Builders of small assembly machines need to turn a gripper over between picking a part and placing it. We need a pneumatic swivel unit that does this between two end positions and passes four separate air lines to the gripper. The hoses must stand still.

The unit swings there and back up to 20 times a minute, in a dry workshop. The customer supplies filtered air through a 5/2 valve, M5 hose fittings and two M8 × 1 inductive switches that report the end positions. Fitters want moving seals in stock sizes.

The machine's bracket is a fork with a 38 mm slot, open on the side where the hoses arrive. It has two 8 H7 locating seats 56 mm apart for M5 screws, and four more M5 screws on a 78 × 9 mm pattern. The tool plate has four M4 screws and two 3 mm pins on a 22 mm circle, and four air holes on a 7.5 mm circle.

We are a machining firm and make 1,500 units a year. Our drills go ten diameters deep at most, and the tooling budget is €5,000.

| Target | Value |
|---|---|
| Swing | 180°, each end adjustable by ±3° |
| Swing time | 0.3 s (600°/s mean) |
| Torque at 6 bar | 3.3 N m |
| Hold without play at each end, 6 bar | at least 1.2 N m |
| Payload | 1 kg, 0.002 kg m², centre up to 40 mm off the axis |
| Load on tool face | 350 N along the axis, 450 N across |
| Air | 4.5 to 8 bar |
| Temperature | 5 to 60 °C |
| Overall size | at most 155 × 70 mm, and 95 mm along the axis |
| Mounting face to tool face | at most 52 mm |
| Mass | at most 1.1 kg |
| Works cost | at most €380 |

---

**What the swing asks**

I start with the torque. Lifting 1 kg at 40 mm takes 0.39 N m. If the load speeds up for half the swing, it reaches 21 rad/s in 0.15 s, which takes 0.002 × 140 = 0.28 N m. The 3.3 N m therefore covers work at the gripper, and the payload is easy to move. Stopping it is the harder job, because air keeps pushing at full force while the load arrives.

A vane is the shortest way from air to rotation. With a 50 mm chamber, a 16 mm hub and 25 mm of height it gives 0.6 × (25² − 8²)/2 × 25 = 4.2 N m before friction, so it would fit. But its seal has to wipe round corners, which means a special moulding, and the brief wants stock seals. Round pistons take O-rings, so I choose a rack and pinion.

One piston or two? I allow a fifth for friction. On a 9 mm pitch radius, one piston would need a bore of about 31 mm. With 6 mm of metal either side, the mounting face would then lie 55 mm from the tool face, over the limit of 52. Two pistons of 22 mm on opposite sides of the pinion keep the housing at 34 mm. Each gives 0.6 × 380 = 228 N at 6 bar, and the pair gives 2 × 228 × 0.8 × 0.009 = 3.28 N m.

A larger pinion would allow smaller bores, but stroke and rack both grow with it. At 12 mm radius the unit becomes about 158 mm long, against 155 allowed. At 9 mm the stroke is π × 9 = 28.3 mm. Module 1 with 18 teeth gives that radius and leaves room for air passages inside the shaft.

**Stopping without play**

At each end one piston meets an adjustable M8 × 1 stop screw while the other still pushes through the pinion. That closes the tooth play. It stays closed until an outside torque overcomes one piston: 228 × 0.009 = 2.05 N m, or 1.6 N m after friction. Half a turn of the screw moves the end by 3.2°.

Rubber buffers would throw much of the energy back, so I buy hydraulic dampers, M10 × 1 with 8 mm stroke and 10 J. One works at each end, over 7.2 mm. At 8 bar it takes 608 N × 7.2 mm = 4.4 J from the air, 0.4 J from the load arriving at 21 rad/s, and 0.3 J from its weight. That makes 5.1 J against the 9 J available in the stroke used. Outside the pistons, the dampers would add 27 mm and make the unit 166 mm long. So each reaches into a well in its piston, 2 mm off centre, which leaves 2.75 mm of steel under the rack's roots.

Damping also sets the tooth load. The mean damper force is 5.1 J / 7.2 mm = 708 N. The damped piston's own air supplies 304 N of it, and 404 N comes through the teeth. On 10.2 mm of full tooth width, with a form factor of 0.31, the root stress is about 128 MPa. Pistons and shaft are 42CrMo4 with induction-hardened teeth. Acetal bands keep the steel pistons off the bores.

**The housing and its air**

The housing is aluminium 6061-T6. It holds roughly 110 cm³ of metal, so steel would add over 0.5 kg and break the mass limit. Each drive port must feed two diagonally opposite chambers, so air has to cross the full 96 mm. A 3 mm drilling that long is 32 diameters deep, and even from both ends it is 16. I have the section extruded with the cylinders and both galleries in it. The yearly need is about 150 m of profile, which carries one die. Short drillings of at most 9.7 diameters finish the route. Bonded pins shut the galleries' far ends, and sealed plugs shut the cross drillings. The cylinders are honed and hard anodised.

Both covers are milled from flat bar, because die-casting tools would not fit the budget. One gasket pattern serves both ends. It is laser cut from nitrile-bound fibre sheet, which the program lists as card. Two askew dowels stop it going on turned over. Four M4 screws at 2.5 N m clamp each cover with about 12.5 kN. The worst mean push on a cover, from damper and air together, is 708 + 304 N, or 1.0 kN.

**Four air lines through a turning shaft**

From the tool face to the far end of the rotary joint is 80 mm, far too deep for passages of about 2 mm. I split the route. The shaft is drilled from both ends, and a separate 8 mm spindle, drilled halfway from each end, is pressed into it. The deepest of these drillings is 9.8 diameters. Bonded tubes carry each line across the joint. The spindle is hardened stainless steel 420 and runs in five stock O-rings inside a fixed aluminium distributor.

The M5 ports need 10.5 mm spot faces. In a single row they would make the unit about 100 mm long along the axis. I set them in two columns 60° apart, stepping 6 mm, and all face the fork's open side. The distributor's foot lies 0.1 mm below the mounting face, so the bracket passes over its ears. A spigot on the housing centres it.

**Bearings and switches**

The sealed ball bearings are a 6804 in front and a 6802 behind, with 30 mm between their centres. Their lips also serve as shaft seals, and the cost aim settles that: separate seals would add parts and two more bores. With 450 N at the tool face, 13.1 mm ahead of the front bearing's centre, the front one carries 647 N and the rear one 197 N. During damping both racks push the shaft the same way, 708 N in all. That adds 304 N in front and 404 N behind. The worst sums are 951 N and 601 N, against catalogue static ratings of about 2.3 and 0.8 kN. The front bearing takes a push on the flange, the rear one a pull. Handbooks allow such light bearings a thrust of a quarter of their static rating. That is about 0.58 kN in front, enough for the 350 N, but only 0.2 kN behind. A picked shim takes out the end play.

Two steel cams slide round a groove in the flange and clamp where the end position falls. A pressed-on ring forms the groove's undercut lip, so the undercut is turned in the open. The switches sit in shouldered sleeves in a black anodised holder. They come out and go back without losing their gap. Their cables, like the hoses, never move.

**Putting it together**

Plugs, pins, dowels and the rear bearing go into the housing first. A gauge holds both pistons 15.5 mm deep, which is mid-swing. The shaft, already carrying its ring, front bearing and spindle, slides in from the flange side and meshes with both racks. Both bearing fits on that path are sliding fits, so this is done by hand. Then come shim and retaining ring, gaskets and covers, stops and dampers, distributor, cams, and holder. The pistons' round ends cannot pass the pinion, so for new piston seals the covers, distributor and retaining ring come off and the shaft slides out first. An M3 thread in each piston then takes a puller. The gauge sets the timing again.

**Check against the brief**

- Swing: met, 180°. At +3° a damper uses 7.7 of its 8 mm.
- Swing time: to be tested with the exhaust throttles set.
- Torque: 3.28 N m, the 3.3 asked only when rounded. It relies on greased seals losing no more than a fifth, so it is to be tested.
- Hold without play: 1.6 N m calculated, less the damper's return spring; to be tested.
- Payload: 5.1 J of 9 J used at 8 bar. Damper heating at 20 cycles a minute is to be tested.
- Tool-face loads: the 350 N pull is missed, the rest is to be tested. The thin rear bearing is the weak link, both for the 350 N pull and for damping peaks above the mean. It must give way to one with a static rating of at least 1.4 kN, or the front bearing must take the pull too; the peaks then need working out for the bearing chosen.
- Air and temperature: nitrile seals and the dampers are chosen for them; leakage at 8 bar and both temperature limits is to be tested.
- Overall size: met, 139.1 × 62 mm and 86.1 mm along the axis. Setting an end outwards adds 0.5 mm.
- Mounting face to tool face: met, 46.1 mm.
- Interfaces and stock seals: met. All moving seals are standard O-rings or bearing lips.
- Mass: about 1.0 kg from the volumes as drawn; to be weighed.
- Cost: not costed. Before release the unit needs quotes against €380, and the extrusion die and other tooling against €5,000. The extruded galleries, bearing lips as seals, shared gasket pattern and bought dampers help to keep the works cost down.

I accept some thin places to keep the unit flat. About 1 mm is left between the front bearing's relief and each cylinder's undercut, where there is no air pressure. The spigot and the distributor's foot have walls of 1 mm, and 0.8 mm separates the tool ports from the seal grooves.

design.py (build123d, millimetres) builds the pieces and their assembly, and ends with product, the parts list, where each made piece names the folder of its shop programs. Its other words: bodies: what moves as one, the first standing still; joins: how the copies of a body hold; joints: a tree, each at 0 in the pose drawn; flexible: thin and springy; stops: copies that meet at the end of a range; couples: gears, screws, belts and cables; followers: pushed along until they touch; order: each copy with the way it comes from, and how far; show: about six seconds of the product at work; stands: false if it is held, hung or bolted down; mounted: what a wall, door or bench holds; carries: the load of its use; yearly: how many are made in a year; spec: the ratings, loads, sizes and flows of such a product; turn: leaves its place by turning; drives: what moves each axis; tools: tool points with their payload. Part 1 of 2:

FILE: design.py
"""Flat pneumatic swivel unit, size 22: two rack pistons turn a pinion shaft that carries four tool-air passages.

The unit lies on a narrow side. X runs along the pistons, Y along the shaft (flange at -Y), Z across the two bores.
Sizes are measured from the middle of the housing. Turned pieces have their own Z as axis.
"""
from collections import namedtuple
from functools import partial
from math import acos, cos, degrees, pi, radians, sin, tan

from build123d import *


# A hole: its diameter and full depth, its thread if it is tapped, the chamfer at its mouth and the drill's point.
DRILL_POINT, JIG_POINT, FLAT_POINT = 140, 118, 180
Drilling = namedtuple("Drilling", "d depth thread pitch thread_depth chamfer point", defaults=(0, 0, 0, 0, DRILL_POINT))
Airway = partial(Drilling, point=JIG_POINT)
LEAD_IN = 0.3

# Housing
LENGTH, HEIGHT, EDGE_CHAMFER = 96, 34, 3
WIDTH = 62
END_X, FACE_Y, SIDE_Z = LENGTH / 2, HEIGHT / 2, WIDTH / 2
COLLAR_D, COLLAR_H = 36, 2.5
COLLAR_Y = -FACE_Y - COLLAR_H
LABEL_L, LABEL_W, LABEL_DEPTH, LABEL_T, LABEL_GAP = 44, 12, 0.4, 0.25, 0.25
BORE_D, BORE_Z, BORE_CHAMFER, BORE_LEAD_ANGLE = 22, 16.5, 0.4, 30  # cylinders 22 H8
HONED_D = BORE_D + 0.04  # the hard coat closes the cylinders by 0.025
# Where the pinion room breaks in, each cylinder is undercut to more than a seal's free size, with a ramp at both ends
UNDERCUT_D, UNDERCUT_X, UNDERCUT_ANGLE = 22.6, 9.2, 14
BORES = [(0, BORE_Z), (0, -BORE_Z)]
PINION_ROOM_D = 21

# Sealed ball bearings 6804-2RS and 6802-2RS, whose lips are the shaft seals. The front one is tight on the shaft (k6) and slides
# into the housing (H7); the rear one is tight in the housing (M7) and slides on the shaft (f6): the shaft goes in and out by hand
Bearing = namedtuple("Bearing", "bore outside width inner_ring outer_ring")
FRONT_BEARING, REAR_BEARING = Bearing(20, 32, 7, 23.8, 24.3), Bearing(15, 24, 5, 17.9, 18.4)
FRONT_SHOULDER_Y, REAR_SHOULDER_Y = COLLAR_Y + FRONT_BEARING.width, 11.5
FRONT_RELIEF_D, FRONT_RELIEF_DEPTH = 28, 0.5
SEAT_GRIP, SEAT_PLAY, PRESS, SLIP = 0.01, 0.02, 0.03, 0.04
FRONT_BORE_D, FRONT_SEAT_D = FRONT_BEARING.outside + SEAT_PLAY, FRONT_BEARING.bore + SEAT_GRIP
REAR_BORE_D, REAR_SEAT_D = REAR_BEARING.outside - SEAT_GRIP, REAR_BEARING.bore - SEAT_PLAY

# Machine face: two M5 through holes with 8 H7 locating seats, and four M5 threads.
# The host's bracket forks round the distributor and is open toward the label side, where all four tool ports lie
MOUNT_X = 28
MOUNT_HOLES = [(MOUNT_X, 0), (-MOUNT_X, 0)]
MOUNT_HOLE_D, MOUNT_SINK_D, MOUNT_SINK_DEPTH = 5.5, 10, 6
LOCATOR_D, LOCATOR_L, LOCATOR_DEPTH, LOCATOR_PRESS_L = 8, 4.5, 3, 2.7
LOCATOR_NOSE_D = LOCATOR_D - 0.015  # 8 g7, which slides into the host's 8 H7 seats
MOUNT_THREADS = [(x, z) for x in (39, -39) for z in (4.5, -4.5)]
MOUNT_THREAD = Drilling(4.2, 9.5, 5, 0.8, 8, LEAD_IN)

# Covers, with (y, z) places on the end faces
PORT_COVER_T, RIB_COVER_T, RIB_H, RIB_W = 12, 11, 5, 18.5
# A cover bears on its fibre gasket alone: four M4 at 2.5 N m give 13 kN, or 11 MPa against 0.8 MPa of air.
GASKET_T, GASKET_FITTED, GASKET_PLAY = 0.5, 0.4, 0.2
COVER_X = END_X + GASKET_FITTED
COVER_SCREWS = [(y, z) for y in (12.5, -12.5) for z in (26, -26)]
COVER_HOLE_D, COVER_SINK_D, COVER_SINK_DEPTH = 4.5, 7.4, 5  # the port cover's sunk screws
RIB_SCREW_L, PORT_SCREW_L = 20, 16
COVER_THREAD = Drilling(3.3, 12.5, 4, 0.7, 10, LEAD_IN)
DOWELS, DOWEL_D, DOWEL_L = [(4, -1), (-4, 1)], 3, 8  # ISO 2338, set askew so that a gasket doesn't go on turned over
DOWEL_SEAT, DOWEL_SOCKET = Drilling(DOWEL_D - 0.02, 4.5, chamfer=LEAD_IN), Drilling(DOWEL_D + 0.1, 4, chamfer=LEAD_IN)
DOWEL_PILOT = Drilling(DOWEL_D - 0.2, DOWEL_SEAT.depth + 1)

# Drive air. Port A feeds the upper right chamber and, by a gallery round the bearing, the lower left one.
# Line B is line A turned half a turn about X. The places below are those of line A
AIR_D, GALLERY_D, GALLERY_DRILL_D = 2.7, 3, 3.1
GALLERY_Y, GALLERY_IN_Z, GALLERY_OUT_Z, CROSS_X = 13.5, 20, 10, -17
# The gallery is a hollow of the extrusion. A bonded pin shuts its far end, and two short drillings lead on to the ribbed cover
GALLERY_PIN_SUNK = 0.2
GALLERY_PIN_SEAT = Airway(GALLERY_DRILL_D, DOWEL_L + GALLERY_PIN_SUNK)
GALLERY_OUT = Airway(GALLERY_DRILL_D, END_X + CROSS_X - 1)
GALLERY_CROSS = Airway(GALLERY_DRILL_D, SIDE_Z - GALLERY_OUT_Z + 1.5)
PLUG_SINK_D, PLUG_SINK_DEPTH, PLUG_L, PLUG_DEPTH = 5, 2.5, 6, 1.5
PLUG_THREAD = Drilling(3.3, 7.5, 4, 0.7, 6.2)
DRIVE_PORT_Y, DRIVE_SPOT_D, DRIVE_SPOT_DEPTH = 11, 9, 0.5
DRIVE_PORT = Drilling(4.2, 7.5, 5, 0.8, 6, LEAD_IN)  # M5 port
CHANNEL_W, CHANNEL_DEPTH = 3, 2
PORT_CHANNELS = [((DRIVE_PORT_Y, 0), (6, 10.5)), ((GALLERY_Y, GALLERY_IN_Z), (8.5, 18.5))]
RIB_CHANNELS = [((GALLERY_Y, GALLERY_OUT_Z), (7.5, -12.5))]
GASKET_HOLES = [
    (HONED_D + 2 * BORE_CHAMFER, BORES),
    (COVER_HOLE_D, COVER_SCREWS),
    (DOWEL_D + GASKET_PLAY, DOWELS),
    (GALLERY_D, [(line * GALLERY_Y, line * GALLERY_OUT_Z) for line in (1, -1)]),
]

# Rack and pinion
MODULE, TEETH, PRESSURE_ANGLE, BACKLASH, RACK_GAPS = 1, 18, 20, 0.04, 14
PITCH_R, TOOTH_PITCH = MODULE * TEETH / 2, pi * MODULE
ROOT_R = PITCH_R - 1.25 * MODULE
TIP_D = 19.9  # trimmed to pass the front bearing
TEETH_FROM, TEETH_TO, TEETH_LEAD = -4, 7, 0.8
SWING, TO_END = 180, 35  # the whole swing, and what is left of it as drawn
TRAVEL = radians(PITCH_R)  # mm of piston a degree
STROKE = SWING * TRAVEL
SHAFT_ANGLE = SWING / 2 - TO_END

# Pistons
PISTON_D, PISTON_L, RACK_L = 21.7, 65, 47
RACK_PITCH_X = BORE_Z - PITCH_R
BAND_AT, BAND_GROOVE_W, BAND_GROOVE_D, BAND_W, BAND_SLIT = 26, 3, 19, 2.9, 1
BAND_D = BORE_D - 0.06
SEAL_AT, SEAL_GROOVE_W, SEAL_GROOVE_D = 29.75, 2.5, 18.45  # for O-ring 18 x 2, squeezed by a tenth
PISTON_GROOVES = [(end * at, width, d) for end in (1, -1)
                  for at, width, d in ((SEAL_AT, SEAL_GROOVE_W, SEAL_GROOVE_D), (BAND_AT, BAND_GROOVE_W, BAND_GROOVE_D))]
POCKET_L, POCKET_W, POCKET_AT, POCKET_FLOOR_X = 25, 12, 9.5, 2  # lightens the piston and holds grease
WELL_D, WELL_DEPTH, WELL_OFFSET = 11, 27, 2  # the damper reaches into this end, off centre to leave a rim under the teeth
SETTING_X, SETTING_THREAD = -6, Airway(2.5, 7, 3, 0.5, 5.5, LEAD_IN)  # takes the setting gauge's screw, and a puller
PISTON_FILLET = 1

# Pinion shaft and flange
FLANGE_D, FLANGE_T, FLANGE_GAP, FLANGE_CHAMFER, CAM_GROOVE_W = 36, 8, 0.4, 1, 3
FLANGE_BACK_Y = COLLAR_Y - FLANGE_GAP
FLANGE_FRONT_Y = FLANGE_BACK_Y - FLANGE_T
TOOL_BOSS_D, TOOL_BOSS_H = 30, 1.2  # lifts a tool plate clear of the sensor holder
TOOL_FACE_Y = FLANGE_FRONT_Y - TOOL_BOSS_H
CAM_Y = FLANGE_BACK_Y - FLANGE_T / 2
CAM_FLOOR_D, CAM_LIP_D, CAM_UNDERCUT = 28, 33.2, 0.8
HUB_BACK_Y = CAM_Y + CAM_GROOVE_W / 2 + CAM_UNDERCUT
CAM_LIP_Y = HUB_BACK_Y - CAM_UNDERCUT
CAM_RING_BOSS_D, CAM_RING_BORE_D, CAM_NOTCH_W = 23, 21.5, 6.5
CAM_RING_SEAT_TO = COLLAR_Y - 0.2
NECK_D, SHAFT_END_Y = 14.8, 20
# The rear seat passes between the racks' tips and has no shoulder: the front bearing takes a push on the flange, the rear one a pull.
REAR_SEAT_FROM = REAR_SHOULDER_Y - 1
SHIM_D, SHIM_BORE_D, SHIM_T = 17.8, 15.1, 1  # ground in steps of 0.02 about this size, and picked to leave no end play
SHIM_Y = REAR_SHOULDER_Y + REAR_BEARING.width
CLIP_Y = SHIM_Y + SHIM_T
CLIP_GROOVE_D, CLIP_GROOVE_W, CLIP_T = 14.3, 1.1, 1  # DIN 471 for a shaft of 15
CLIP_GROOVE = (CLIP_Y + CLIP_T - CLIP_GROOVE_W, CLIP_Y + CLIP_T)
# Tool face: four M4 and two 3 H7 on one circle, and four outlets for O-rings 2.5 x 1
TOOL_PCD, TOOL_THREAD_ANGLES, TOOL_PIN_ANGLES = 22, (45, 135, 225, 315), (0, 180)
TOOL_THREAD = Drilling(3.3, 6.1, 4, 0.7, 5, LEAD_IN)
TOOL_PIN, TOOL_PIN_PILOT = Drilling(3, 5), Drilling(2.8, 6)
OUTLET_PCD, OUTLET_D, OUTLET_DEPTH, OUTLET_HOLE = 7.5, 4.4, 0.8, Drilling(2.8, 27.4)

# The air spindle is pressed into the shaft's end, so that no drill cuts deeper than ten diameters.
# A bonded tube takes each passage across the joint, and a bonded pin shuts its far end
SPINDLE_D, SPINDLE_FROM, SPINDLE_TO, SEAL_LEAD_L, SEAL_LEAD = 8, 11, 51, 1.2, 0.35
SOCKET_D = SPINDLE_D - 0.02
PASSAGE_D, PASSAGE_PCD = 2.1, 4.2
SOCKET_HOLE = Drilling(PASSAGE_D, 14.7)
CROSS_HOLE = Airway(2, (SPINDLE_D - PASSAGE_PCD) / 2, chamfer=LEAD_IN)
TUBE_D, TUBE_WALL, TUBE_L, TUBE_OUT = 2, 0.15, 14, 10  # the tubes find their holes before the spindle meets its socket
SPINDLE_PIN_D, SPINDLE_PIN_L = 2, 4

# Distributor
DISTRIBUTOR_D, DISTRIBUTOR_H = 28, 40
PORT_FIRST_Y, PORT_STEP, PORT_SPREAD, PORT_SPOT_D, PORT_SPOT_R = 27, 6, 30, 10.5, 13
PORTS = [(PORT_FIRST_Y + k * PORT_STEP, -90 + PORT_SPREAD * (-1) ** k) for k in range(4)]  # height, angle
PASSAGES = [(y, 90 * k) for k, (y, _) in enumerate(PORTS)]
TOOL_PORT = Drilling(4.2, 6.9, 5, 0.8, 5.7, LEAD_IN, FLAT_POINT)  # M5 port to ISO 16030: a bottoming tap leaves 4.5 of full thread
PORT_FLOOR_R, PORT_THROAT = PORT_SPOT_R - TOOL_PORT.depth, Drilling(1.9, 1.2)  # into the ring channel
ROTARY_SEALS = [PORT_FIRST_Y + (k - 0.5) * PORT_STEP for k in range(5)]
DISTRIBUTOR_BORE_D, RING_GROOVE_W, RING_GROOVE_D = 8.2, 2, 10.6  # for O-rings 8 x 1.5, with a ring channel between each two
RING_GROOVES = sorted(ROTARY_SEALS + [y for y, _ in PORTS])
# Its foot lies in a pocket, below the machine face. The housing's spigot stands in that pocket: it holds the rear bearing
# over its whole width and centres the foot's pilot bore (26 H7/f7), so that the distributor stays clear of the bearing
PILOT_D, PILOT_TO = 26, FACE_Y + 0.4
SPIGOT_D, SPIGOT_GROOVE_D = PILOT_D - SLIP, 29.2
CLIP_ROOM_D, CLIP_ROOM_TO = 23, 21
FOOT_T, FOOT_SUNK, FOOT_PLAY, FOOT_SCREW_X, FOOT_EAR_R = 2.5, 2.6, 0.2, 18.5, 4.2
FOOT_HOLE_D, FOOT_SINK_D, FOOT_SCREW_L = 3.4, 6.72, 8  # countersinks for ISO 10642 M3
FOOT_Y = FACE_Y - FOOT_SUNK
FOOT_TANGENT = degrees(acos((DISTRIBUTOR_D / 2 - FOOT_EAR_R) / FOOT_SCREW_X))
FOOT_SCREWS = [(FOOT_SCREW_X, 0), (-FOOT_SCREW_X, 0)]
FOOT_THREAD = Drilling(2.5, 8, 3, 0.5, 6.5, LEAD_IN)

# Stop screws M8 x 1 and dampers M10 x 1; half a turn of a stop screw moves its end position by 3.2 degrees
Stud = namedtuple("Stud", "d nut_af nut_t washer_d lip_d")
STOP_STUD, DAMPER_STUD, STUD_PITCH = Stud(8, 13, 4, 13, 10), Stud(10, 14, 3, 15, 12), 1  # with their lock nuts and washers
WASHER_T, WASHER_LIP_T = 1, 1.25  # the nut seats on the steel and squeezes the lip into the thread
WASHER_PLAY, WASHER_SEAT_DEPTH = 0.4, 0.7
STOP_X = (PISTON_L + STROKE) / 2
STOP_L, STOP_CHAMFER = 21, 0.7
STOP_NOSE_D, STOP_NOSE_L, STOP_SOCKET_AF, STOP_SOCKET_DEPTH = 6.4, 2, 4, 4
STOP_NOSE = [(STOP_NOSE_D - 2 * LEAD_IN, 0), (STOP_NOSE_D, LEAD_IN), (STOP_NOSE_D, STOP_NOSE_L), (STOP_STUD.d, STOP_NOSE_L + (STOP_STUD.d - STOP_NOSE_D) / 2)]
STOP_PILOT = Drilling(4.1, 5.5)
DAMPER_L, DAMPER_STROKE, DAMPER_USED, DAMPER_ROD_D, DAMPER_ROD_OUT = 50, 8, 7.2, 3, 9
DAMPER_GLAND, DAMPER_PISTON_D, DAMPER_PISTON_L = 5, 6, 3
DAMPERS = [(0, side * (BORE_Z + WELL_OFFSET)) for side in (1, -1)]
DAMPER_X = -STOP_X + WELL_DEPTH + DAMPER_USED - DAMPER_ROD_OUT

CAM_SIZE, CAM_TOP_R, CAM_UNDER_R, CAM_SCREW_L = 6, 22.8, 18.4, 8
CAM_FORK_W, CAM_HOOK_H, CAM_PLAY = 3, 0.7, 0.05
CAM_NECK, CAM_FOOT_R = CAM_GROOVE_W / 2 - CAM_PLAY, CAM_FLOOR_D / 2 + 2 * CAM_PLAY
CAM_THREAD = Drilling(2.05, 7.5, 2.5, 0.45, 6.5)
SWITCH_ANGLE = 30
CAM_ANGLES = (-SWITCH_ANGLE - TO_END, SWITCH_ANGLE + SWING - TO_END)

# Sensor holder, and its sleeves for M8 x 1 inductive switches
HOLDER_FROM, HOLDER_TO, HOLDER_T, HOLDER_SLOPE_L, HOLDER_SLOPE_H = 24, 43, 11.5, 7, 2.5
HOLDER_NOSE_R, HOLDER_BLEND_R = 2, 6
HOLDER_W, HOLDER_NOTCH_W, SLEEVE_Z = 42, 10, 11
HOLDER_OUTLINE = [(HOLDER_FROM, HOLDER_W / 2 - HOLDER_SLOPE_H), (HOLDER_FROM + HOLDER_SLOPE_L, HOLDER_W / 2), (HOLDER_TO, HOLDER_W / 2)]
SLEEVES = [(-HOLDER_T / 2, SLEEVE_Z), (-HOLDER_T / 2, -SLEEVE_Z)]
HOLDER_SCREWS, HOLDER_SCREW_L = [(38, 3), (38, -3)], 16
HOLDER_HOLE_D, HOLDER_SINK_D, HOLDER_SINK_DEPTH = 2.9, 5, 2.6
HOLDER_THREAD = Drilling(2.05, 9.5, 2.5, 0.45, 8, LEAD_IN)
CLAMP_X, CLAMP_SPOT_D, CLAMP_SPOT_Z, CLAMP_SCREW_L = 28.5, 4, 19.6, 4
CLAMP_TIP_D, CLAMP_TIP_L = 2, 0.5  # a nylon tip spares the sleeve's thin wall
CLAMP_THREAD = Drilling(2.5, 6.2, 3, 0.5, 5.3)
SLEEVE_SEAT_D, SLEEVE_SEAT_CHAMFER, SWITCH_D, SWITCH_PITCH = 9.5, 0.2, 8, 1
SLEEVE_SHANK_L, SLEEVE_HEAD_D, SLEEVE_HEAD_L, SLEEVE_END_D = 20.5, 10.5, 10, 9.9
KNURL_L, KNURL_PITCH, KNURL_STARTS, KNURL_DEPTH, KNURL_TIP, KNURL_ANGLE = 8.6, 1.5, 20, 0.25, 0.15, 60
KNURL_LEAD = KNURL_PITCH * KNURL_STARTS

UP = (Align.CENTER, Align.CENTER, Align.MIN)
DOWN = (Align.CENTER, Align.CENTER, Align.MAX)


def polar(r, angle):
    return r * cos(radians(angle)), r * sin(radians(angle))


def point_length(d, point=DRILL_POINT):
    return d / 2 / tan(radians(point / 2))


def both_lines(y, z):
    """A place of air line A, and that of line B."""
    return [(y, z), (-y, -z)]


def on_end(x, places, out):
    """Planes at (y, z) places of a face that looks along X."""
    return [Plane((x, y, z), z_dir=(out, 0, 0)) for y, z in places]


def on_face(y, places):
    """Planes at (x, z) places of a face that looks along Y, away from the middle."""
    return [Plane((x, y, z), z_dir=(0, y, 0)) for x, z in places]


def radial(r, angle, z):
    """A plane that looks away from the Z axis."""
    return Plane((*polar(r, angle), z), z_dir=(*polar(1, angle), 0))


def turned(profile):
    """A solid of revolution about Z from (diameter, z) corners."""
    with BuildPart() as part:
        with BuildSketch(Plane.XZ):
            with BuildLine():
                Polyline([(d / 2, z) for d, z in profile], close=True)
            make_face()
        revolve(axis=Axis.Z)
    return part.part


def drill(planes, hole):
    """Cuts a Drilling into the part that is being built, down from each plane."""
    mouth = hole.thread or hole.d
    profile = [(0, 0), (mouth + 2 * hole.chamfer, 0)]
    if hole.chamfer:
        profile += [(mouth, -hole.chamfer)]
    if hole.thread:
        profile += [(hole.thread, -hole.thread_depth), (hole.d, -hole.thread_depth)]
    tool = turned(profile + [(hole.d, -hole.depth), (0, -hole.depth - point_length(hole.d, hole.point))])
    with Locations(*planes):
        add(tool, mode=Mode.SUBTRACT)


def sink(planes, d, depth, lead_in=0):
    """Cuts a flat-bottomed bore into the part that is being built, down from each plane."""
    mouth = [(d + 2 * lead_in, 0), (d, -lead_in)] if lead_in else [(d, 0)]
    tool = turned([(0, 0), *mouth, (d, -depth), (0, -depth)])
    with Locations(*planes):
        add(tool, mode=Mode.SUBTRACT)


def body_section():
    """The outline that housing and covers share."""
    with BuildSketch() as section:
        Rectangle(HEIGHT, WIDTH)
        chamfer(section.vertices(), EDGE_CHAMFER)
    return section.sketch


def channel_ends(channels):
    return [ends for start, end in channels for ends in zip(both_lines(*start), both_lines(*end))]


def channel_sketch(channels):
    """The air channels in a cover's inner face, for both lines."""
    with BuildSketch(Plane.YZ) as sketch:
        for a, b in channel_ends(channels):
            SlotCenterPoint((Vector(a) + Vector(b)) / 2, b, CHANNEL_W)
    return sketch.sketch


def stud_thread(stud, thickness):
    return Drilling(stud.d - STUD_PITCH, thickness + 3, stud.d, STUD_PITCH, thickness + 2.5)


def cylinder_bore():
    """A cylinder with its lead-ins and its undercut."""
    ramp = (UNDERCUT_D - HONED_D) / 2 / tan(radians(UNDERCUT_ANGLE))
    lead = BORE_CHAMFER / tan(radians(BORE_LEAD_ANGLE))
    half = [(UNDERCUT_D, UNDERCUT_X), (HONED_D, UNDERCUT_X + ramp), (HONED_D, END_X - lead), (HONED_D + 2 * BORE_CHAMFER, END_X), (0, END_X)]
    return turned([(d, -x) for d, x in reversed(half)] + half)


def make_housing():
    with BuildPart() as housing:
        extrude(Plane.YZ * body_section(), END_X, both=True)
        with BuildSketch(Plane.XZ.offset(FACE_Y)):
            Circle(COLLAR_D / 2)
        extrude(amount=COLLAR_H)
        # cylinders, cover threads and dowel seats
        bore = cylinder_bore()
        with Locations(*on_end(0, BORES, 1)):
            add(bore, mode=Mode.SUBTRACT)
        for out in (1, -1):
            drill(on_end(out * END_X, COVER_SCREWS, out), COVER_THREAD)
            sink(on_end(out * END_X, DOWELS, out), DOWEL_SEAT.d, DOWEL_SEAT.depth, LEAD_IN)
            drill(on_end(out * END_X, DOWELS, out), DOWEL_PILOT)
        # pinion room and bearing seats
        front, rear = on_face(COLLAR_Y, [(0, 0)]), on_face(FACE_Y, [(0, 0)])
        sink(rear, PINION_ROOM_D, HEIGHT)
        sink(rear, REAR_BORE_D, FACE_Y - REAR_SHOULDER_Y, LEAD_IN)
        sink(front, FRONT_BORE_D, FRONT_BEARING.width, LEAD_IN)
        sink(front, FRONT_RELIEF_D, FRONT_BEARING.width + FRONT_RELIEF_DEPTH)
        # the distributor's pocket, round the spigot
        extrude(Plane.XZ.offset(-FACE_Y) * foot_sketch(FOOT_PLAY, SPIGOT_D), FOOT_SUNK, mode=Mode.SUBTRACT)
        groove = turned([(SPIGOT_D - 2 * LEAD_IN, 0), (SPIGOT_D, -LEAD_IN), (SPIGOT_D, -FOOT_SUNK), (SPIGOT_GROOVE_D, -FOOT_SUNK), (SPIGOT_GROOVE_D, 0)])
        with Locations(*rear):
            add(groove, mode=Mode.SUBTRACT)
        # machine face
        sink(on_face(FACE_Y, MOUNT_HOLES), MOUNT_HOLE_D, HEIGHT)
        sink(on_face(FACE_Y, MOUNT_HOLES), LOCATOR_D, LOCATOR_DEPTH, LEAD_IN)
        drill(on_face(FACE_Y, MOUNT_THREADS), MOUNT_THREAD)
        drill(on_face(FOOT_Y, FOOT_SCREWS), FOOT_THREAD)
        # flange face
        sink(on_face(-FACE_Y, MOUNT_HOLES), MOUNT_SINK_D, MOUNT_SINK_DEPTH)
        drill(on_face(-FACE_Y, HOLDER_SCREWS), HOLDER_THREAD)
        # air galleries and their plugged drillings
        sink(on_end(END_X, both_lines(GALLERY_Y, GALLERY_IN_Z), 1), GALLERY_D, LENGTH)
        for planes, hole in gallery_drillings():
            drill(planes, hole)
        sink(plug_planes(0), PLUG_SINK_D, PLUG_SINK_DEPTH)
        drill(plug_planes(PLUG_SINK_DEPTH), PLUG_THREAD)
        # label pocket
        with BuildSketch(Plane.XY.offset(SIDE_Z)):
            SlotOverall(LABEL_L, LABEL_W)
        extrude(amount=-LABEL_DEPTH, mode=Mode.SUBTRACT)
    return housing.part


def plug_planes(depth):
    return [Plane((CROSS_X, y, z), z_dir=(0, 0, z)) for y, z in both_lines(GALLERY_Y, SIDE_Z - depth)]


def gallery_drillings():
    return [(on_end(-END_X, both_lines(GALLERY_Y, GALLERY_IN_Z), -1), GALLERY_PIN_SEAT),
            (on_end(-END_X, both_lines(GALLERY_Y, GALLERY_OUT_Z), -1), GALLERY_OUT),
            (plug_planes(0), GALLERY_CROSS)]


def make_port_cover():
    """Carries the two drive ports and the stop screws. Its inner face is x = 0."""
    with BuildPart() as cover:
        extrude(Plane.YZ * body_section(), PORT_COVER_T)
        screws, studs = on_end(PORT_COVER_T, COVER_SCREWS, 1), on_end(PORT_COVER_T, BORES, 1)
        sink(screws, COVER_HOLE_D, PORT_COVER_T)
        sink(screws, COVER_SINK_D, COVER_SINK_DEPTH)
        drill(studs, stud_thread(STOP_STUD, PORT_COVER_T))
        sink(studs, STOP_STUD.washer_d + WASHER_PLAY, WASHER_SEAT_DEPTH, LEAD_IN)
        ports = both_lines(DRIVE_PORT_Y, 0)
        sink(on_end(PORT_COVER_T, ports, 1), DRIVE_SPOT_D, DRIVE_SPOT_DEPTH)
        drill(on_end(PORT_COVER_T - DRIVE_SPOT_DEPTH, ports, 1), DRIVE_PORT)
        sink(on_end(PORT_COVER_T, ports, 1), AIR_D, PORT_COVER_T)
        drill(on_end(0, DOWELS, -1), DOWEL_SOCKET)
        extrude(channel_sketch(PORT_CHANNELS), CHANNEL_DEPTH, mode=Mode.SUBTRACT)
    return cover.part


def make_ribbed_cover():
    """Carries the dampers in its rib. Its inner face is x = 0."""
    thickness = RIB_COVER_T + RIB_H
    with BuildPart() as cover:
        extrude(Plane.YZ * body_section(), -RIB_COVER_T)
        with BuildSketch(Plane.YZ.offset(-RIB_COVER_T)):
            Rectangle(RIB_W, WIDTH)
        extrude(amount=-RIB_H)
        screws, studs = on_end(-thickness, COVER_SCREWS, -1), on_end(-thickness, DAMPERS, -1)
        sink(screws, COVER_HOLE_D, thickness)
        sink(screws, COVER_SINK_D, RIB_H)
        drill(studs, stud_thread(DAMPER_STUD, thickness))
        sink(studs, DAMPER_STUD.washer_d + WASHER_PLAY, WASHER_SEAT_DEPTH, LEAD_IN)
        drill(on_end(0, DOWELS, 1), DOWEL_SOCKET)
        extrude(channel_sketch(RIB_CHANNELS), -CHANNEL_DEPTH, mode=Mode.SUBTRACT)
    return cover.part


def make_gasket():
    """One gasket fits both ends."""
    with BuildPart() as gasket:
        with BuildSketch():
            add(body_section())
            for d, places in GASKET_HOLES:
                with Locations(*places):
                    Circle(d / 2, mode=Mode.SUBTRACT)
            for bore, gallery in zip(BORES, both_lines(GALLERY_Y, GALLERY_IN_Z)):
                SlotCenterPoint((Vector(bore) + Vector(gallery)) / 2, gallery, GALLERY_D, mode=Mode.SUBTRACT)
        extrude(amount=GASKET_T)
    return gasket.part


def pinion_sketch():
    """Involute teeth, one of them on +X."""
    base_r = PITCH_R * cos(radians(PRESSURE_ANGLE))

    def involute(r):
        return tan(acos(base_r / r)) - acos(base_r / r)

    def half_angle(r):
        return degrees((TOOTH_PITCH / 2 - BACKLASH) / (2 * PITCH_R) + involute(PITCH_R) - involute(r))

    radii = [base_r + (TIP_D / 2 - base_r) * k / 4 for k in range(5)]
    with BuildSketch() as tooth:
        with BuildLine():
            for side in (1, -1):
                flank = Spline([polar(r, side * half_angle(r)) for r in radii])
                Line((0, 0), flank @ 0)
            ThreePointArc([polar(TIP_D / 2, side * half_angle(TIP_D / 2)) for side in (1, 0, -1)])
        make_face()
    with BuildSketch() as wheel:
        Circle(ROOT_R)
        with PolarLocations(0, TEETH):
            add(tooth.sketch)
    return wheel.sketch


def shaft_profile(stock=0):
    """(diameter, z) from the rear end to the flange's rim; stock is left on the diameters that are ground."""
    rear, front = REAR_SEAT_D + stock, FRONT_SEAT_D + stock
    ring_seat, groove_y = CAM_RING_BORE_D + PRESS + stock, CAM_Y - CAM_GROOVE_W / 2
    lead = LEAD_IN + stock / 2
    return [
        (rear - 2 * lead, SHAFT_END_Y), (rear, SHAFT_END_Y - lead), (rear, REAR_SEAT_FROM),
        (NECK_D, REAR_SEAT_FROM), (NECK_D, TEETH_TO),
        (TIP_D - 2 * TEETH_LEAD, TEETH_TO), (TIP_D, TEETH_TO - TEETH_LEAD), (TIP_D, TEETH_FROM),
        (NECK_D, TEETH_FROM), (NECK_D, FRONT_SHOULDER_Y),
        (front - 2 * lead, FRONT_SHOULDER_Y), (front, FRONT_SHOULDER_Y - lead), (front, CAM_RING_SEAT_TO),
        (ring_seat - 2 * lead, CAM_RING_SEAT_TO), (ring_seat, CAM_RING_SEAT_TO - lead), (ring_seat, HUB_BACK_Y),
        (CAM_FLOOR_D, HUB_BACK_Y), (CAM_FLOOR_D, groove_y), (FLANGE_D, groove_y),
    ]


def tool_side_profile():
    """(diameter, z) from the tool face to the flange's rim."""
    return [(TOOL_BOSS_D - 2 * LEAD_IN, TOOL_FACE_Y), (TOOL_BOSS_D, TOOL_FACE_Y + LEAD_IN), (TOOL_BOSS_D, FLANGE_FRONT_Y),
            (FLANGE_D - 2 * FLANGE_CHAMFER, FLANGE_FRONT_Y), (FLANGE_D, FLANGE_FRONT_Y + FLANGE_CHAMFER)]


def make_pinion_shaft():
    with BuildPart() as gaps:
        with Locations((0, 0, TEETH_FROM)):
            Cylinder(TIP_D, TEETH_TO - TEETH_FROM, align=UP)
        extrude(Plane.XY.offset(TEETH_FROM) * pinion_sketch(), TEETH_TO - TEETH_FROM, mode=Mode.SUBTRACT)
    with BuildPart() as shaft:
        add(turned([(0, SHAFT_END_Y), *shaft_profile(), *reversed(tool_side_profile()), (0, TOOL_FACE_Y)]))
        add(gaps.part, mode=Mode.SUBTRACT)
        add(ring(CLIP_GROOVE_D, TIP_D, *CLIP_GROOVE), mode=Mode.SUBTRACT)
        sink([Plane.XY.offset(SHAFT_END_Y)], SOCKET_D, SHAFT_END_Y - SPINDLE_FROM, LEAD_IN)
        drill([on_tool_face(TOOL_PCD, angle) for angle in TOOL_THREAD_ANGLES], TOOL_THREAD)
        pins = [on_tool_face(TOOL_PCD, angle) for angle in TOOL_PIN_ANGLES]
        sink(pins, TOOL_PIN.d, TOOL_PIN.depth, LEAD_IN)
        drill(pins, TOOL_PIN_PILOT)
        # each passage is two drillings that meet under the teeth, one from its outlet and one from the socket's floor
        outlets = [on_tool_face(OUTLET_PCD, angle) for _, angle in PASSAGES]
        sink(outlets, OUTLET_D, OUTLET_DEPTH)
        drill(outlets, OUTLET_HOLE)
        drill(on_passages(SPINDLE_FROM), SOCKET_HOLE)
    return shaft.part


def spindle_profile(stock=0):
    """(diameter, z) from the free end to the foot."""
    d = SPINDLE_D + stock
    return [(SPINDLE_D - 2 * SEAL_LEAD, SPINDLE_TO), (d, SPINDLE_TO - SEAL_LEAD_L * (1 + stock / 2 / SEAL_LEAD)),
            (d, SPINDLE_FROM + LEAD_IN + stock / 2), (SPINDLE_D - 2 * LEAD_IN, SPINDLE_FROM)]


def make_air_spindle():
    """Runs in the distributor's seals. Each passage has a cross hole under its ring channel."""
    with BuildPart() as spindle:
        add(turned([(0, SPINDLE_TO), *spindle_profile(), (0, SPINDLE_FROM)]))
        sink(on_passages(SPINDLE_TO), PASSAGE_D, SPINDLE_TO - SPINDLE_FROM)
        drill([radial(SPINDLE_D / 2, angle, y) for y, angle in PASSAGES], CROSS_HOLE)
    return spindle.part


def make_transfer_tube():
    with BuildPart() as tube:
        Cylinder(TUBE_D / 2, TUBE_L, align=UP)
        Hole(TUBE_D / 2 - TUBE_WALL)
    return tube.part


def on_passages(z):
    return [Plane((*polar(PASSAGE_PCD / 2, angle), z)) for _, angle in PASSAGES]


def on_tool_face(pcd, angle):
    return Plane((*polar(pcd / 2, angle), TOOL_FACE_Y), z_dir=(0, 0, -1))


def ring(inner_d, outer_d, z0, z1):
    return turned([(inner_d, z0), (outer_d, z0), (outer_d, z1), (inner_d, z1)])


def make_cam_ring():
    # The undercut lip of the flange's cam groove is a pressed-on ring
    with BuildPart() as cam_ring:
        add(ring(CAM_RING_BORE_D, FLANGE_D, CAM_LIP_Y, FLANGE_BACK_Y))
        add(ring(CAM_RING_BORE_D, CAM_RING_BOSS_D, FLANGE_BACK_Y, COLLAR_Y))
        sink([Plane((0, 0, CAM_LIP_Y), z_dir=(0, 0, -1))], CAM_LIP_D, CAM_UNDERCUT)
        sink([Plane((0, 0, HUB_BACK_Y), z_dir=(0, 0, -1))], CAM_RING_BORE_D, 1, LEAD_IN)
        # the cams go in and out through a notch in the lip
        with Locations((CAM_LIP_D / 2, 0, CAM_LIP_Y)):
            Box(CAM_NOTCH_W, CAM_NOTCH_W, CAM_UNDERCUT, align=UP, mode=Mode.SUBTRACT)
    return cam_ring.part


def make_piston():
    """The rack's teeth point along +X, and the damper's well opens toward -Z."""
    tip_x, root_x = RACK_PITCH_X + MODULE, RACK_PITCH_X - 1.25 * MODULE
    tip, root = ((TOOTH_PITCH / 2 + BACKLASH) / 2 + (x - RACK_PITCH_X) * tan(radians(PRESSURE_ANGLE)) for x in (tip_x, root_x))
    with BuildPart() as piston:
        Cylinder(PISTON_D / 2, PISTON_L)
        chamfer(piston.edges().filter_by(GeomType.CIRCLE), LEAD_IN)
        for at, width, d in PISTON_GROOVES:
            add(ring(d, BORE_D, at - width / 2, at + width / 2), mode=Mode.SUBTRACT)
        with BuildSketch(Plane.XZ):
            with Locations((tip_x, 0)):
                RectangleRounded(BORE_D, RACK_L, PISTON_FILLET, align=(Align.MIN, Align.CENTER))
            with GridLocations(0, TOOTH_PITCH, 1, RACK_GAPS):
                Polygon((root_x, -root), (tip_x, -tip), (tip_x, tip), (root_x, root), align=None)
        extrude(amount=BORE_D / 2, both=True, mode=Mode.SUBTRACT)
        with BuildSketch(Plane.YZ.offset(POCKET_FLOOR_X)):
            with Locations((0, POCKET_AT)):
                SlotOverall(POCKET_L, POCKET_W, rotation=90)
        extrude(amount=-BORE_D, mode=Mode.SUBTRACT)
        fillet(piston.faces().filter_by(Plane.YZ).sort_by(Axis.X)[0].edges(), PISTON_FILLET)
        sink([Plane((-WELL_OFFSET, 0, -PISTON_L / 2), z_dir=(0, 0, -1))], WELL_D, WELL_DEPTH, LEAD_IN)
        drill([Plane((SETTING_X, 0, PISTON_L / 2))], SETTING_THREAD)
    return piston.part


def make_guide_band():
    with BuildPart() as band:
        with BuildSketch():
            Circle(BAND_D / 2)
            Circle(BAND_GROOVE_D / 2, mode=Mode.SUBTRACT)
            Rectangle(BAND_D, BAND_SLIT, align=(Align.MIN, Align.CENTER), mode=Mode.SUBTRACT)
        extrude(amount=BAND_W / 2, both=True)
    return band.part


def foot_sketch(play=0, island_d=0):
    """The distributor's foot with its two ears, or the pocket for it round an island."""
    (x0, y0), (x1, y1) = polar(DISTRIBUTOR_D / 2 + play, FOOT_TANGENT), polar(FOOT_EAR_R + play, FOOT_TANGENT)
    with BuildSketch(Plane.XY) as foot:
        Circle(DISTRIBUTOR_D / 2 + play)
        with PolarLocations(0, 2):
            Polygon((x0, -y0), (FOOT_SCREW_X + x1, -y1), (FOOT_SCREW_X + x1, y1), (x0, y0), align=None)
        with Locations(*FOOT_SCREWS):
            Circle(FOOT_EAR_R + play)
        if island_d:
            Circle(island_d / 2, mode=Mode.SUBTRACT)
    return foot.sketch


def make_distributor():
    top_y = FACE_Y + DISTRIBUTOR_H
    with BuildPart() as distributor:
        with Locations((0, 0, FOOT_Y)):
            Cylinder(DISTRIBUTOR_D / 2, top_y - FOOT_Y, align=UP)
        chamfer(distributor.edges().sort_by(Axis.Z)[-1], LEAD_IN)
        extrude(Plane.XY.offset(FOOT_Y) * foot_sketch(), FOOT_T)
        with Locations(*[(x, y, FOOT_Y + FOOT_T) for x, y in FOOT_SCREWS]):
            CounterSinkHole(FOOT_HOLE_D / 2, FOOT_SINK_D / 2, FOOT_T, 90)
        # bore, pilot, room for the retaining ring, five seal grooves and four ring channels
        sink([Plane.XY.offset(top_y)], DISTRIBUTOR_BORE_D, DISTRIBUTOR_H, LEAD_IN)
        sink([Plane((0, 0, FOOT_Y), z_dir=(0, 0, -1))], PILOT_D, PILOT_TO - FOOT_Y, LEAD_IN)
        sink([Plane((0, 0, PILOT_TO), z_dir=(0, 0, -1))], CLIP_ROOM_D, CLIP_ROOM_TO - PILOT_TO)
        sink([Plane((0, 0, CLIP_ROOM_TO), z_dir=(0, 0, -1))], DISTRIBUTOR_BORE_D, 1, LEAD_IN)
        for y in RING_GROOVES:
            add(ring(SPINDLE_D, RING_GROOVE_D, y - RING_GROOVE_W / 2, y + RING_GROOVE_W / 2), mode=Mode.SUBTRACT)
        # spot-faced ports
        sink([radial(DISTRIBUTOR_D, angle, y) for y, angle in PORTS], PORT_SPOT_D, DISTRIBUTOR_D - PORT_SPOT_R)
        drill([radial(PORT_SPOT_R, angle, y) for y, angle in PORTS], TOOL_PORT)
        drill([radial(PORT_FLOOR_R, angle, y) for y, angle in PORTS], PORT_THROAT)
    return distributor.part


def cam_outline(from_r, hand=1):
    """A cam seen along the shaft, from that radius out to its sloping top."""
    half = CAM_SIZE / 2
    drop = hand * half * tan(radians(SWITCH_ANGLE))
    with BuildSketch() as outline:
        Polygon((from_r, -half), (CAM_TOP_R + drop, -half), (CAM_TOP_R - drop, half), (from_r, half), align=None)
    return outline.sketch


def make_switching_cam():
    """Stands on +X of the shaft's axis. Its set screw pushes on the groove's floor and draws two hooks against the lip."""
    with BuildPart() as cam:
        extrude(cam_outline(CAM_UNDER_R), CAM_SIZE / 2, both=True)
        with BuildSketch() as legs:
            with Locations(((CAM_FOOT_R + CAM_UNDER_R) / 2, 0)):
                Rectangle(CAM_UNDER_R - CAM_FOOT_R, CAM_SIZE)
                Rectangle(CAM_SIZE, CAM_FORK_W, mode=Mode.SUBTRACT)
        extrude(amount=CAM_NECK, both=True)
        with BuildSketch(Plane.XY.offset(CAM_NECK)):
            add(legs.sketch)
            Circle(CAM_LIP_D / 2, mode=Mode.INTERSECT)
        extrude(amount=CAM_HOOK_H)
        drill(on_end(CAM_UNDER_R, [(0, 0)], -1), CAM_THREAD)
    return cam.part


def make_mirrored_cam():
    with BuildPart() as cam:
        add(make_switching_cam())
        mirror(about=Plane.XZ, mode=Mode.REPLACE)
    return cam.part


def clamp_planes(z):
    return [Plane((CLAMP_X, -HOLDER_T / 2, side * z), z_dir=(0, 0, side)) for side in (1, -1)]


def holder_sketch():
    with BuildSketch(Plane.XZ) as outline:
        Polygon(*[(x, -z) for x, z in HOLDER_OUTLINE], *reversed(HOLDER_OUTLINE), align=None)
        fillet(outline.vertices().group_by(Axis.X)[1], HOLDER_BLEND_R)
        fillet(outline.vertices().group_by(Axis.X)[0], HOLDER_NOSE_R)
        # the notch lets a mounting screw pass
        SlotCenterPoint((HOLDER_FROM, 0), (MOUNT_X, 0), HOLDER_NOTCH_W, mode=Mode.SUBTRACT)
    return outline.sketch


def make_sensor_holder():
    """Its origin is where the shaft's axis meets the housing's flange face."""
    with BuildPart() as holder:
        extrude(holder_sketch(), HOLDER_T)
        sink(on_end(HOLDER_TO, SLEEVES, 1), SLEEVE_SEAT_D, HOLDER_TO - HOLDER_FROM, SLEEVE_SEAT_CHAMFER)
        sink(on_face(-HOLDER_T, HOLDER_SCREWS), HOLDER_HOLE_D, HOLDER_T)
        sink(on_face(-HOLDER_T, HOLDER_SCREWS), HOLDER_SINK_D, HOLDER_SINK_DEPTH)
        sink(clamp_planes(HOLDER_W / 2), CLAMP_SPOT_D, HOLDER_W / 2 - CLAMP_SPOT_Z)
        drill(clamp_planes(CLAMP_SPOT_Z), CLAMP_THREAD)
    return holder.part


def make_knurled_sleeve():
    """Takes an M8 x 1 switch. Its shoulder, z = 0, keeps the switching gap when it is taken out and put back."""
    diamonds = knurl_diamonds()
    with BuildPart() as sleeve:
        Cylinder(SLEEVE_END_D / 2, SLEEVE_HEAD_L, align=UP)
        Cylinder((SLEEVE_SEAT_D - SLIP) / 2, SLEEVE_SHANK_L, align=DOWN)
        ends = sleeve.edges().filter_by(GeomType.CIRCLE).sort_by(Axis.Z)
        chamfer([ends[0], ends[-1]], LEAD_IN)
        Cylinder(SLEEVE_HEAD_D / 2 - KNURL_DEPTH, KNURL_L, align=UP)
        Hole(SWITCH_D / 2)
        with PolarLocations(0, KNURL_STARTS):
            add(diamonds)
    return sleeve.part


def knurl_diamonds():
    """Two staggered columns of what the knurl's crossing grooves leave standing, on +X."""
    sunk = 0.07
    foot_r = SLEEVE_HEAD_D / 2 - KNURL_DEPTH - sunk
    along = (KNURL_PITCH - KNURL_TIP) / 2 + sunk * tan(radians(KNURL_ANGLE / 2))
    across = along * 2 * pi * foot_r / KNURL_LEAD
    rows = range(round(2 * KNURL_L / KNURL_PITCH) + 2)
    with BuildPart() as diamond:
        with BuildSketch(Plane.YZ.offset(foot_r)):
            Polygon((across, 0), (0, along), (-across, 0), (0, -along), align=None)
        extrude(amount=KNURL_DEPTH + sunk, taper=20)
    with BuildPart() as columns:
        with Locations(*[Pos(0, 0, k * KNURL_PITCH / 2) * Rot(0, 0, k % 2 * 180 / KNURL_STARTS) for k in rows]):
            add(diamond.part)
        Cylinder(SLEEVE_HEAD_D, KNURL_L, align=UP, mode=Mode.INTERSECT)
    return columns.part


def make_stop_screw():
    """The hardened nose is at z = 0."""
    with BuildPart() as stop:
        add(turned([(0, 0), *STOP_NOSE, (STOP_STUD.d, STOP_L - STOP_CHAMFER), (STOP_STUD.d - 2 * STOP_CHAMFER, STOP_L), (0, STOP_L)]))
        drill([Plane.XY.offset(STOP_L)], STOP_PILOT)
        extrude(hexagon(STOP_SOCKET_AF, STOP_L), -STOP_SOCKET_DEPTH, mode=Mode.SUBTRACT)
    return stop.part


def make_shim():
    with BuildPart() as shim:
        Cylinder(SHIM_D / 2, SHIM_T, align=UP)
        Hole(SHIM_BORE_D / 2)
    return shim.part


def make_locating_sleeve():
    """Its foot is pressed into the housing, and its nose locates the unit on the host."""
    with BuildPart() as sleeve:
        Cylinder(LOCATOR_NOSE_D / 2, LOCATOR_L, align=UP)
        Cylinder((LOCATOR_D + PRESS) / 2, LOCATOR_PRESS_L, align=UP)
        ends = sleeve.edges().filter_by(GeomType.CIRCLE).sort_by(Axis.Z)
        chamfer([ends[0], ends[-1]], LEAD_IN)
        Hole(MOUNT_HOLE_D / 2)
    return sleeve.part


def make_label():
    with BuildPart() as label:
        with BuildSketch():
            SlotOverall(LABEL_L - 2 * LABEL_GAP, LABEL_W - 2 * LABEL_GAP)
        extrude(amount=LABEL_T)
    return label.part


# Bought parts

def hexagon(across_flats, z):
    with BuildSketch(Plane.XY.offset(z)) as sketch:
        RegularPolygon(across_flats / 2, 6, major_radius=False)
    return sketch.sketch


def shank(d, length):
    return turned([(0, 0), (d, 0), (d, 0.12 * d - length), (0.76 * d, -length), (0, -length)])


def make_cap_screw(d, length, head_d, key):
    with BuildPart() as screw:
        Cylinder(head_d / 2, d, align=UP)
        chamfer(screw.edges().sort_by(Axis.Z)[-1], d / 10)
        add(shank(d, length))
        extrude(hexagon(key, d), -0.55 * d, mode=Mode.SUBTRACT)
    return screw.part


def make_countersunk_screw(d, length, head_d, key):
    with BuildPart() as screw:
        Cone(d / 2, head_d / 2, (head_d - d) / 2, align=DOWN)
        add(shank(d, length))
        extrude(hexagon(key, 0), -0.44 * d, mode=Mode.SUBTRACT)
    return screw.part


def make_set_screw(d, length, key):
    with BuildPart() as screw:
        add(shank(d, length))
        extrude(hexagon(key, 0), -0.39 * length, mode=Mode.SUBTRACT)
    return screw.part


def make_sleeve_screw():
    with BuildPart() as screw:
        add(make_set_screw(CLAMP_THREAD.thread, CLAMP_SCREW_L, 1.5))
        with Locations((0, 0, -CLAMP_SCREW_L)):
            Cylinder(CLAMP_TIP_D / 2, CLAMP_TIP_L, align=DOWN)
    return screw.part


def make_lock_nut(stud):
    with BuildPart() as nut:
        extrude(hexagon(stud.nut_af, 0), stud.nut_t)
        face_d = stud.nut_af - 0.2
        add(turned([(stud.d, 0), (face_d, 0), (stud.nut_af + 6, stud.nut_t / 2), (face_d, stud.nut_t), (stud.d, stud.nut_t)]), mode=Mode.INTERSECT)
    return nut.part


def make_sealing_washer(stud):
    return ring(stud.lip_d, stud.washer_d, 0, WASHER_T)


def make_washer_seal(stud):
    return ring(stud.d, stud.lip_d, (WASHER_T - WASHER_LIP_T) / 2, (WASHER_T + WASHER_LIP_T) / 2)


def make_dowel(d, length):
    with BuildPart() as dowel:
        Cylinder(d / 2, length, align=UP)
        chamfer(dowel.edges().filter_by(GeomType.CIRCLE), LEAD_IN)
    return dowel.part


def make_o_ring(bore, cord):
    with BuildPart() as o_ring:
        Torus((bore + cord) / 2, cord / 2)
    return o_ring.part


def make_inner_ring(bearing):
    return ring(bearing.bore, bearing.inner_ring, 0, bearing.width)


def make_outer_ring(bearing):
    with BuildPart() as outer:
        Cylinder(bearing.outside / 2, bearing.width, align=UP)
        chamfer(outer.edges().filter_by(GeomType.CIRCLE), LEAD_IN)
        Hole(bearing.outer_ring / 2)
    return outer.part


def make_retaining_ring():
    """DIN 471 15 x 1."""
    with BuildPart() as clip:
        with BuildSketch():
            with Locations((-0.45, 0)):
                Circle(CLIP_GROOVE_D / 2 + 1.75)
            with Locations((8.6, 2.4), (8.6, -2.4)):
                Circle(1.8)
                Circle(0.85, mode=Mode.SUBTRACT)
            Circle(CLIP_GROOVE_D / 2, mode=Mode.SUBTRACT)
            Rectangle(CLIP_GROOVE_D, 1.4, align=(Align.MIN, Align.CENTER), mode=Mode.SUBTRACT)
        extrude(amount=CLIP_T)
    return clip.part


def make_damper_body():
    """The rod leaves at z = 0."""
    with BuildPart() as body:
        add(shank(DAMPER_STUD.d, DAMPER_L))
        sink([Plane.XY], DAMPER_ROD_D + SLIP, DAMPER_GLAND)
        sink([Plane.XY.offset(-DAMPER_GLAND)], DAMPER_PISTON_D + SLIP, DAMPER_PISTON_L + DAMPER_STROKE)
        with Locations((0, 0, -DAMPER_L)):
            Box(1.2, DAMPER_STUD.d, 1.5, align=UP, mode=Mode.SUBTRACT)
    return body.part


def make_damper_rod():
    with BuildPart() as rod:
        with Locations((0, 0, -DAMPER_GLAND)):
            Cylinder(DAMPER_ROD_D / 2, DAMPER_GLAND + DAMPER_ROD_OUT, align=UP)
            Cylinder(DAMPER_PISTON_D / 2, DAMPER_PISTON_L, align=DOWN)
    return rod.part

# Places
MIDDLE = Pos(0, 0, SIDE_Z)
ON_AXIS = MIDDLE * Rot(-90, 0, 0)
ON_SHAFT = ON_AXIS * Rot(0, 0, SHAFT_ANGLE)
ON_HOLDER = MIDDLE * Pos(0, -FACE_Y, 0)
TO_RIGHT, TO_LEFT = Rot(0, 90, 0), Rot(0, -90, 0)
PISTON_X = SHAFT_ANGLE * TRAVEL
ROD_PRESSED = DAMPER_USED - TO_END * TRAVEL  # the lower piston has met its damper
PORT_FACE_X, RIB_FACE_X = COVER_X + PORT_COVER_T, -COVER_X - RIB_COVER_T - RIB_H

if __name__ == "__main__":
    pistons = [MIDDLE * Pos(PISTON_X, 0, BORE_Z) * TO_RIGHT, MIDDLE * Pos(-PISTON_X, 0, -BORE_Z) * Rot(180, 0, 0) * TO_RIGHT]
    dampers = [MIDDLE * Pos(DAMPER_X, y, z) * TO_RIGHT for y, z in DAMPERS]
    washers = [MIDDLE * Pos(PORT_FACE_X - WASHER_SEAT_DEPTH, y, z) * TO_RIGHT for y, z in BORES]
    damper_washers = [MIDDLE * Pos(RIB_FACE_X + WASHER_SEAT_DEPTH, y, z) * TO_LEFT for y, z in DAMPERS]
    dowels = [MIDDLE * Pos(end * (END_X - DOWEL_SEAT.depth), y, z) * way for end, way in ((1, TO_RIGHT), (-1, TO_LEFT)) for y, z in DOWELS]
    gaskets = [MIDDLE * Plane.YZ.offset(end * (END_X + GASKET_FITTED / 2) - GASKET_T / 2).location for end in (1, -1)]
    cams = [ON_AXIS * Pos(0, 0, CAM_Y) * Rot(0, 0, angle) for angle in CAM_ANGLES]

    piston, band, gasket, sleeve = make_piston(), make_guide_band(), make_gasket(), make_knurled_sleeve()
    stop, locator, tube = make_stop_screw(), make_locating_sleeve(), make_transfer_tube()
    dowel, gallery_pin, spindle_pin = make_dowel(DOWEL_D, DOWEL_L), make_dowel(DOWEL_D, DOWEL_L), make_dowel(SPINDLE_PIN_D, SPINDLE_PIN_L)
    nut, washer, washer_seal = make_lock_nut(STOP_STUD), make_sealing_washer(STOP_STUD), make_washer_seal(STOP_STUD)
    damper_nut, damper_washer, damper_seal = make_lock_nut(DAMPER_STUD), make_sealing_washer(DAMPER_STUD), make_washer_seal(DAMPER_STUD)
    damper_body, damper_rod = make_damper_body(), make_damper_rod()
    piston_seal, rotary_seal, outlet_seal = make_o_ring(18, 2), make_o_ring(SPINDLE_D, 1.5), make_o_ring(2.5, 1)
    rib_screw, port_screw = make_cap_screw(4, RIB_SCREW_L, 7, 3), make_cap_screw(4, PORT_SCREW_L, 7, 3)
    holder_screw, foot_screw = make_cap_screw(2.5, HOLDER_SCREW_L, 4.5, 2), make_countersunk_screw(3, FOOT_SCREW_L, FOOT_SINK_D, 2)
    plug, cam_screw, clamp_screw = make_set_screw(4, PLUG_L, 2), make_set_screw(2.5, CAM_SCREW_L, 1.3), make_sleeve_screw()

    assembly = Compound(children=[
        MIDDLE * make_housing(),  # Housing-1
        MIDDLE * Pos(0, 0, SIDE_Z - LABEL_DEPTH) * make_label(),  # Label-1
        *[MIDDLE * plane.location * plug for plane in plug_planes(PLUG_DEPTH)],  # Gallery plug
        *[MIDDLE * Pos(GALLERY_PIN_SUNK - END_X, y, z) * TO_RIGHT * gallery_pin for y, z in both_lines(GALLERY_Y, GALLERY_IN_Z)],  # Gallery pin
        *[MIDDLE * plane.location * locator for plane in on_face(FACE_Y - LOCATOR_DEPTH, MOUNT_HOLES)],  # Locating sleeve
        *[place * dowel for place in dowels],  # Dowel
        *[place * gasket for place in gaskets],  # Cover gasket
        MIDDLE * Pos(COVER_X, 0, 0) * make_port_cover(),  # Port cover-1
        MIDDLE * Pos(-COVER_X, 0, 0) * make_ribbed_cover(),  # Ribbed cover-1
        *[MIDDLE * Pos(PORT_FACE_X - COVER_SINK_DEPTH, y, z) * TO_RIGHT * port_screw for y, z in COVER_SCREWS],  # Port cover screw
        *[MIDDLE * Pos(RIB_FACE_X + RIB_H, y, z) * TO_LEFT * rib_screw for y, z in COVER_SCREWS],  # Ribbed cover screw
        *[MIDDLE * Pos(STOP_X, y, z) * TO_RIGHT * stop for y, z in BORES],  # Stop screw
        *[place * damper_body for place in dampers],  # Damper body
        *[place * Pos(0, 0, -pressed) * damper_rod for place, pressed in zip(dampers, (0, ROD_PRESSED))],  # Damper rod
        *[place * washer for place in washers],  # Sealing washer
        *[place * washer_seal for place in washers],  # Washer seal
        *[place * Pos(0, 0, WASHER_T) * nut for place in washers],  # Lock nut
        *[place * damper_washer for place in damper_washers],  # Damper washer
        *[place * damper_seal for place in damper_washers],  # Damper washer seal
        *[place * Pos(0, 0, WASHER_T) * damper_nut for place in damper_washers],  # Damper nut
        *[place * piston for place in pistons],  # Rack piston
        *[place * Pos(0, 0, end * BAND_AT) * Rot(0, 0, 90) * band for place in pistons for end in (1, -1)],  # Guide band
        *[place * Pos(0, 0, end * SEAL_AT) * piston_seal for place in pistons for end in (1, -1)],  # Piston seal
        ON_SHAFT * make_pinion_shaft(),  # Pinion shaft-1
        ON_SHAFT * make_air_spindle(),  # Air spindle-1
        *[ON_SHAFT * plane.location * tube for plane in on_passages(SPINDLE_FROM - TUBE_OUT)],  # Transfer tube
        *[ON_SHAFT * plane.location * spindle_pin for plane in on_passages(SPINDLE_TO - SPINDLE_PIN_L)],  # Spindle pin
        ON_SHAFT * make_cam_ring(),  # Cam ring-1
        cams[0] * make_switching_cam(),  # Switching cam-1
        cams[1] * make_mirrored_cam(),  # Mirrored switching cam-1
        *[place * Pos(CAM_FLOOR_D / 2 + CAM_SCREW_L, 0, 0) * TO_RIGHT * cam_screw for place in cams],  # Cam screw
        *[ON_SHAFT * Pos(*polar(OUTLET_PCD / 2, angle), TOOL_FACE_Y + OUTLET_DEPTH - 0.5) * outlet_seal for _, angle in PASSAGES],  # Outlet seal
        ON_AXIS * Pos(0, 0, COLLAR_Y) * make_outer_ring(FRONT_BEARING),  # Front bearing outer-1
        ON_AXIS * Pos(0, 0, COLLAR_Y) * make_inner_ring(FRONT_BEARING),  # Front bearing inner-1
        ON_AXIS * Pos(0, 0, REAR_SHOULDER_Y) * make_outer_ring(REAR_BEARING),  # Rear bearing outer-1
        ON_AXIS * Pos(0, 0, REAR_SHOULDER_Y) * make_inner_ring(REAR_BEARING),  # Rear bearing inner-1
        ON_AXIS * Pos(0, 0, SHIM_Y) * make_shim(),  # Shim-1
        ON_AXIS * Pos(0, 0, CLIP_Y) * make_retaining_ring(),  # Retaining ring-1
        ON_AXIS * make_distributor(),  # Distributor-1
        *[ON_AXIS * Pos(0, 0, y) * rotary_seal for y in ROTARY_SEALS],  # Rotary seal
        *[ON_AXIS * Pos(x, z, FOOT_Y + FOOT_T) * foot_screw for x, z in FOOT_SCREWS],  # Distributor screw
        ON_HOLDER * make_sensor_holder(),  # Sensor holder-1
        *[ON_HOLDER * plane.location * holder_screw for plane in on_face(HOLDER_SINK_DEPTH - HOLDER_T, HOLDER_SCREWS)],  # Holder screw
        *[ON_HOLDER * Pos(HOLDER_TO, y, z) * TO_RIGHT * sleeve for y, z in SLEEVES],  # Knurled sleeve
        *[ON_HOLDER * plane.location * clamp_screw for plane in clamp_planes(SLEEVE_Z + (SLEEVE_SEAT_D - SLIP) / 2 + CLAMP_TIP_L + CLAMP_SCREW_L)],  # Sleeve screw
    ])


def copies(name, *numbers):
    return [f"{name}-{n}" for n in numbers]


def put(names, way, travel):
    return {"put": [names] if isinstance(names, str) else names, "from": list(way), "travel": travel}


def at(place, x, y, z):
    return list((place * Pos(x, y, z)).position)


def outward(angle):
    return cos(radians(angle)), 0, -sin(radians(angle))


def piston_group(name, n):
    return {"group": name, "steps": [
        {"put": [f"Rack piston-{n}"]},
        *[put(f"{piece}-{2 * n - 1 + end}", (RIGHT, LEFT)[end], 12) for piece in ("Guide band", "Piston seal") for end in (0, 1)]]}


RIGHT, LEFT, REAR, FRONT, ABOVE, BELOW = (1, 0, 0), (-1, 0, 0), (0, 1, 0), (0, -1, 0), (0, 0, 1), (0, 0, -1)
TOOL_POINT = [0, TOOL_FACE_Y, SIDE_Z]
RANGE = [TO_END - SWING, TO_END]
PISTON_RANGE = [angle * TRAVEL for angle in RANGE]

# Supply: filtered air at 6 bar (4.5 to 8) through the host's 5/2 valve and exhaust throttles; venting it is the stop circuit.
# The unit has no electric part: the two 24 V switches are the host's, set in the knurled sleeves with thread locker, 0.9 off the cams.
# The cams are set after the stop screws.
# Cylinders, teeth, spindle and all nine moving seals are greased (lithium soap with PTFE, NLGI 2); friction then takes under a fifth.
BAR, MOST_BAR, EFFICIENCY, SWING_SECONDS = 6, 8, 0.8, 0.3
PISTON_FORCE = BAR / 10 * pi * BORE_D ** 2 / 4
THRUST = 2 * PISTON_FORCE * EFFICIENCY
TORQUE = round(THRUST * PITCH_R / 1000, 1)
# At 8 bar a damper takes 4.4 J from the pistons, 0.4 J from a load of 0.002 kg m2 and 0.3 J from its weight; the stroke used gives 9 J.
DAMPER = f"hydraulic shock absorber M10x1 x {DAMPER_L}, {DAMPER_STROKE} mm stroke, 10 J, spring return, for chambers to 10 bar"
WASHER, DAMPER_WASHER = (f"thread-sealing washer M{stud.d}, {stud.washer_d} x {WASHER_T}, steel with a bonded nitrile lip" for stud in (STOP_STUD, DAMPER_STUD))
CAMS = ["Switching cam-1", "Mirrored switching cam-1"]
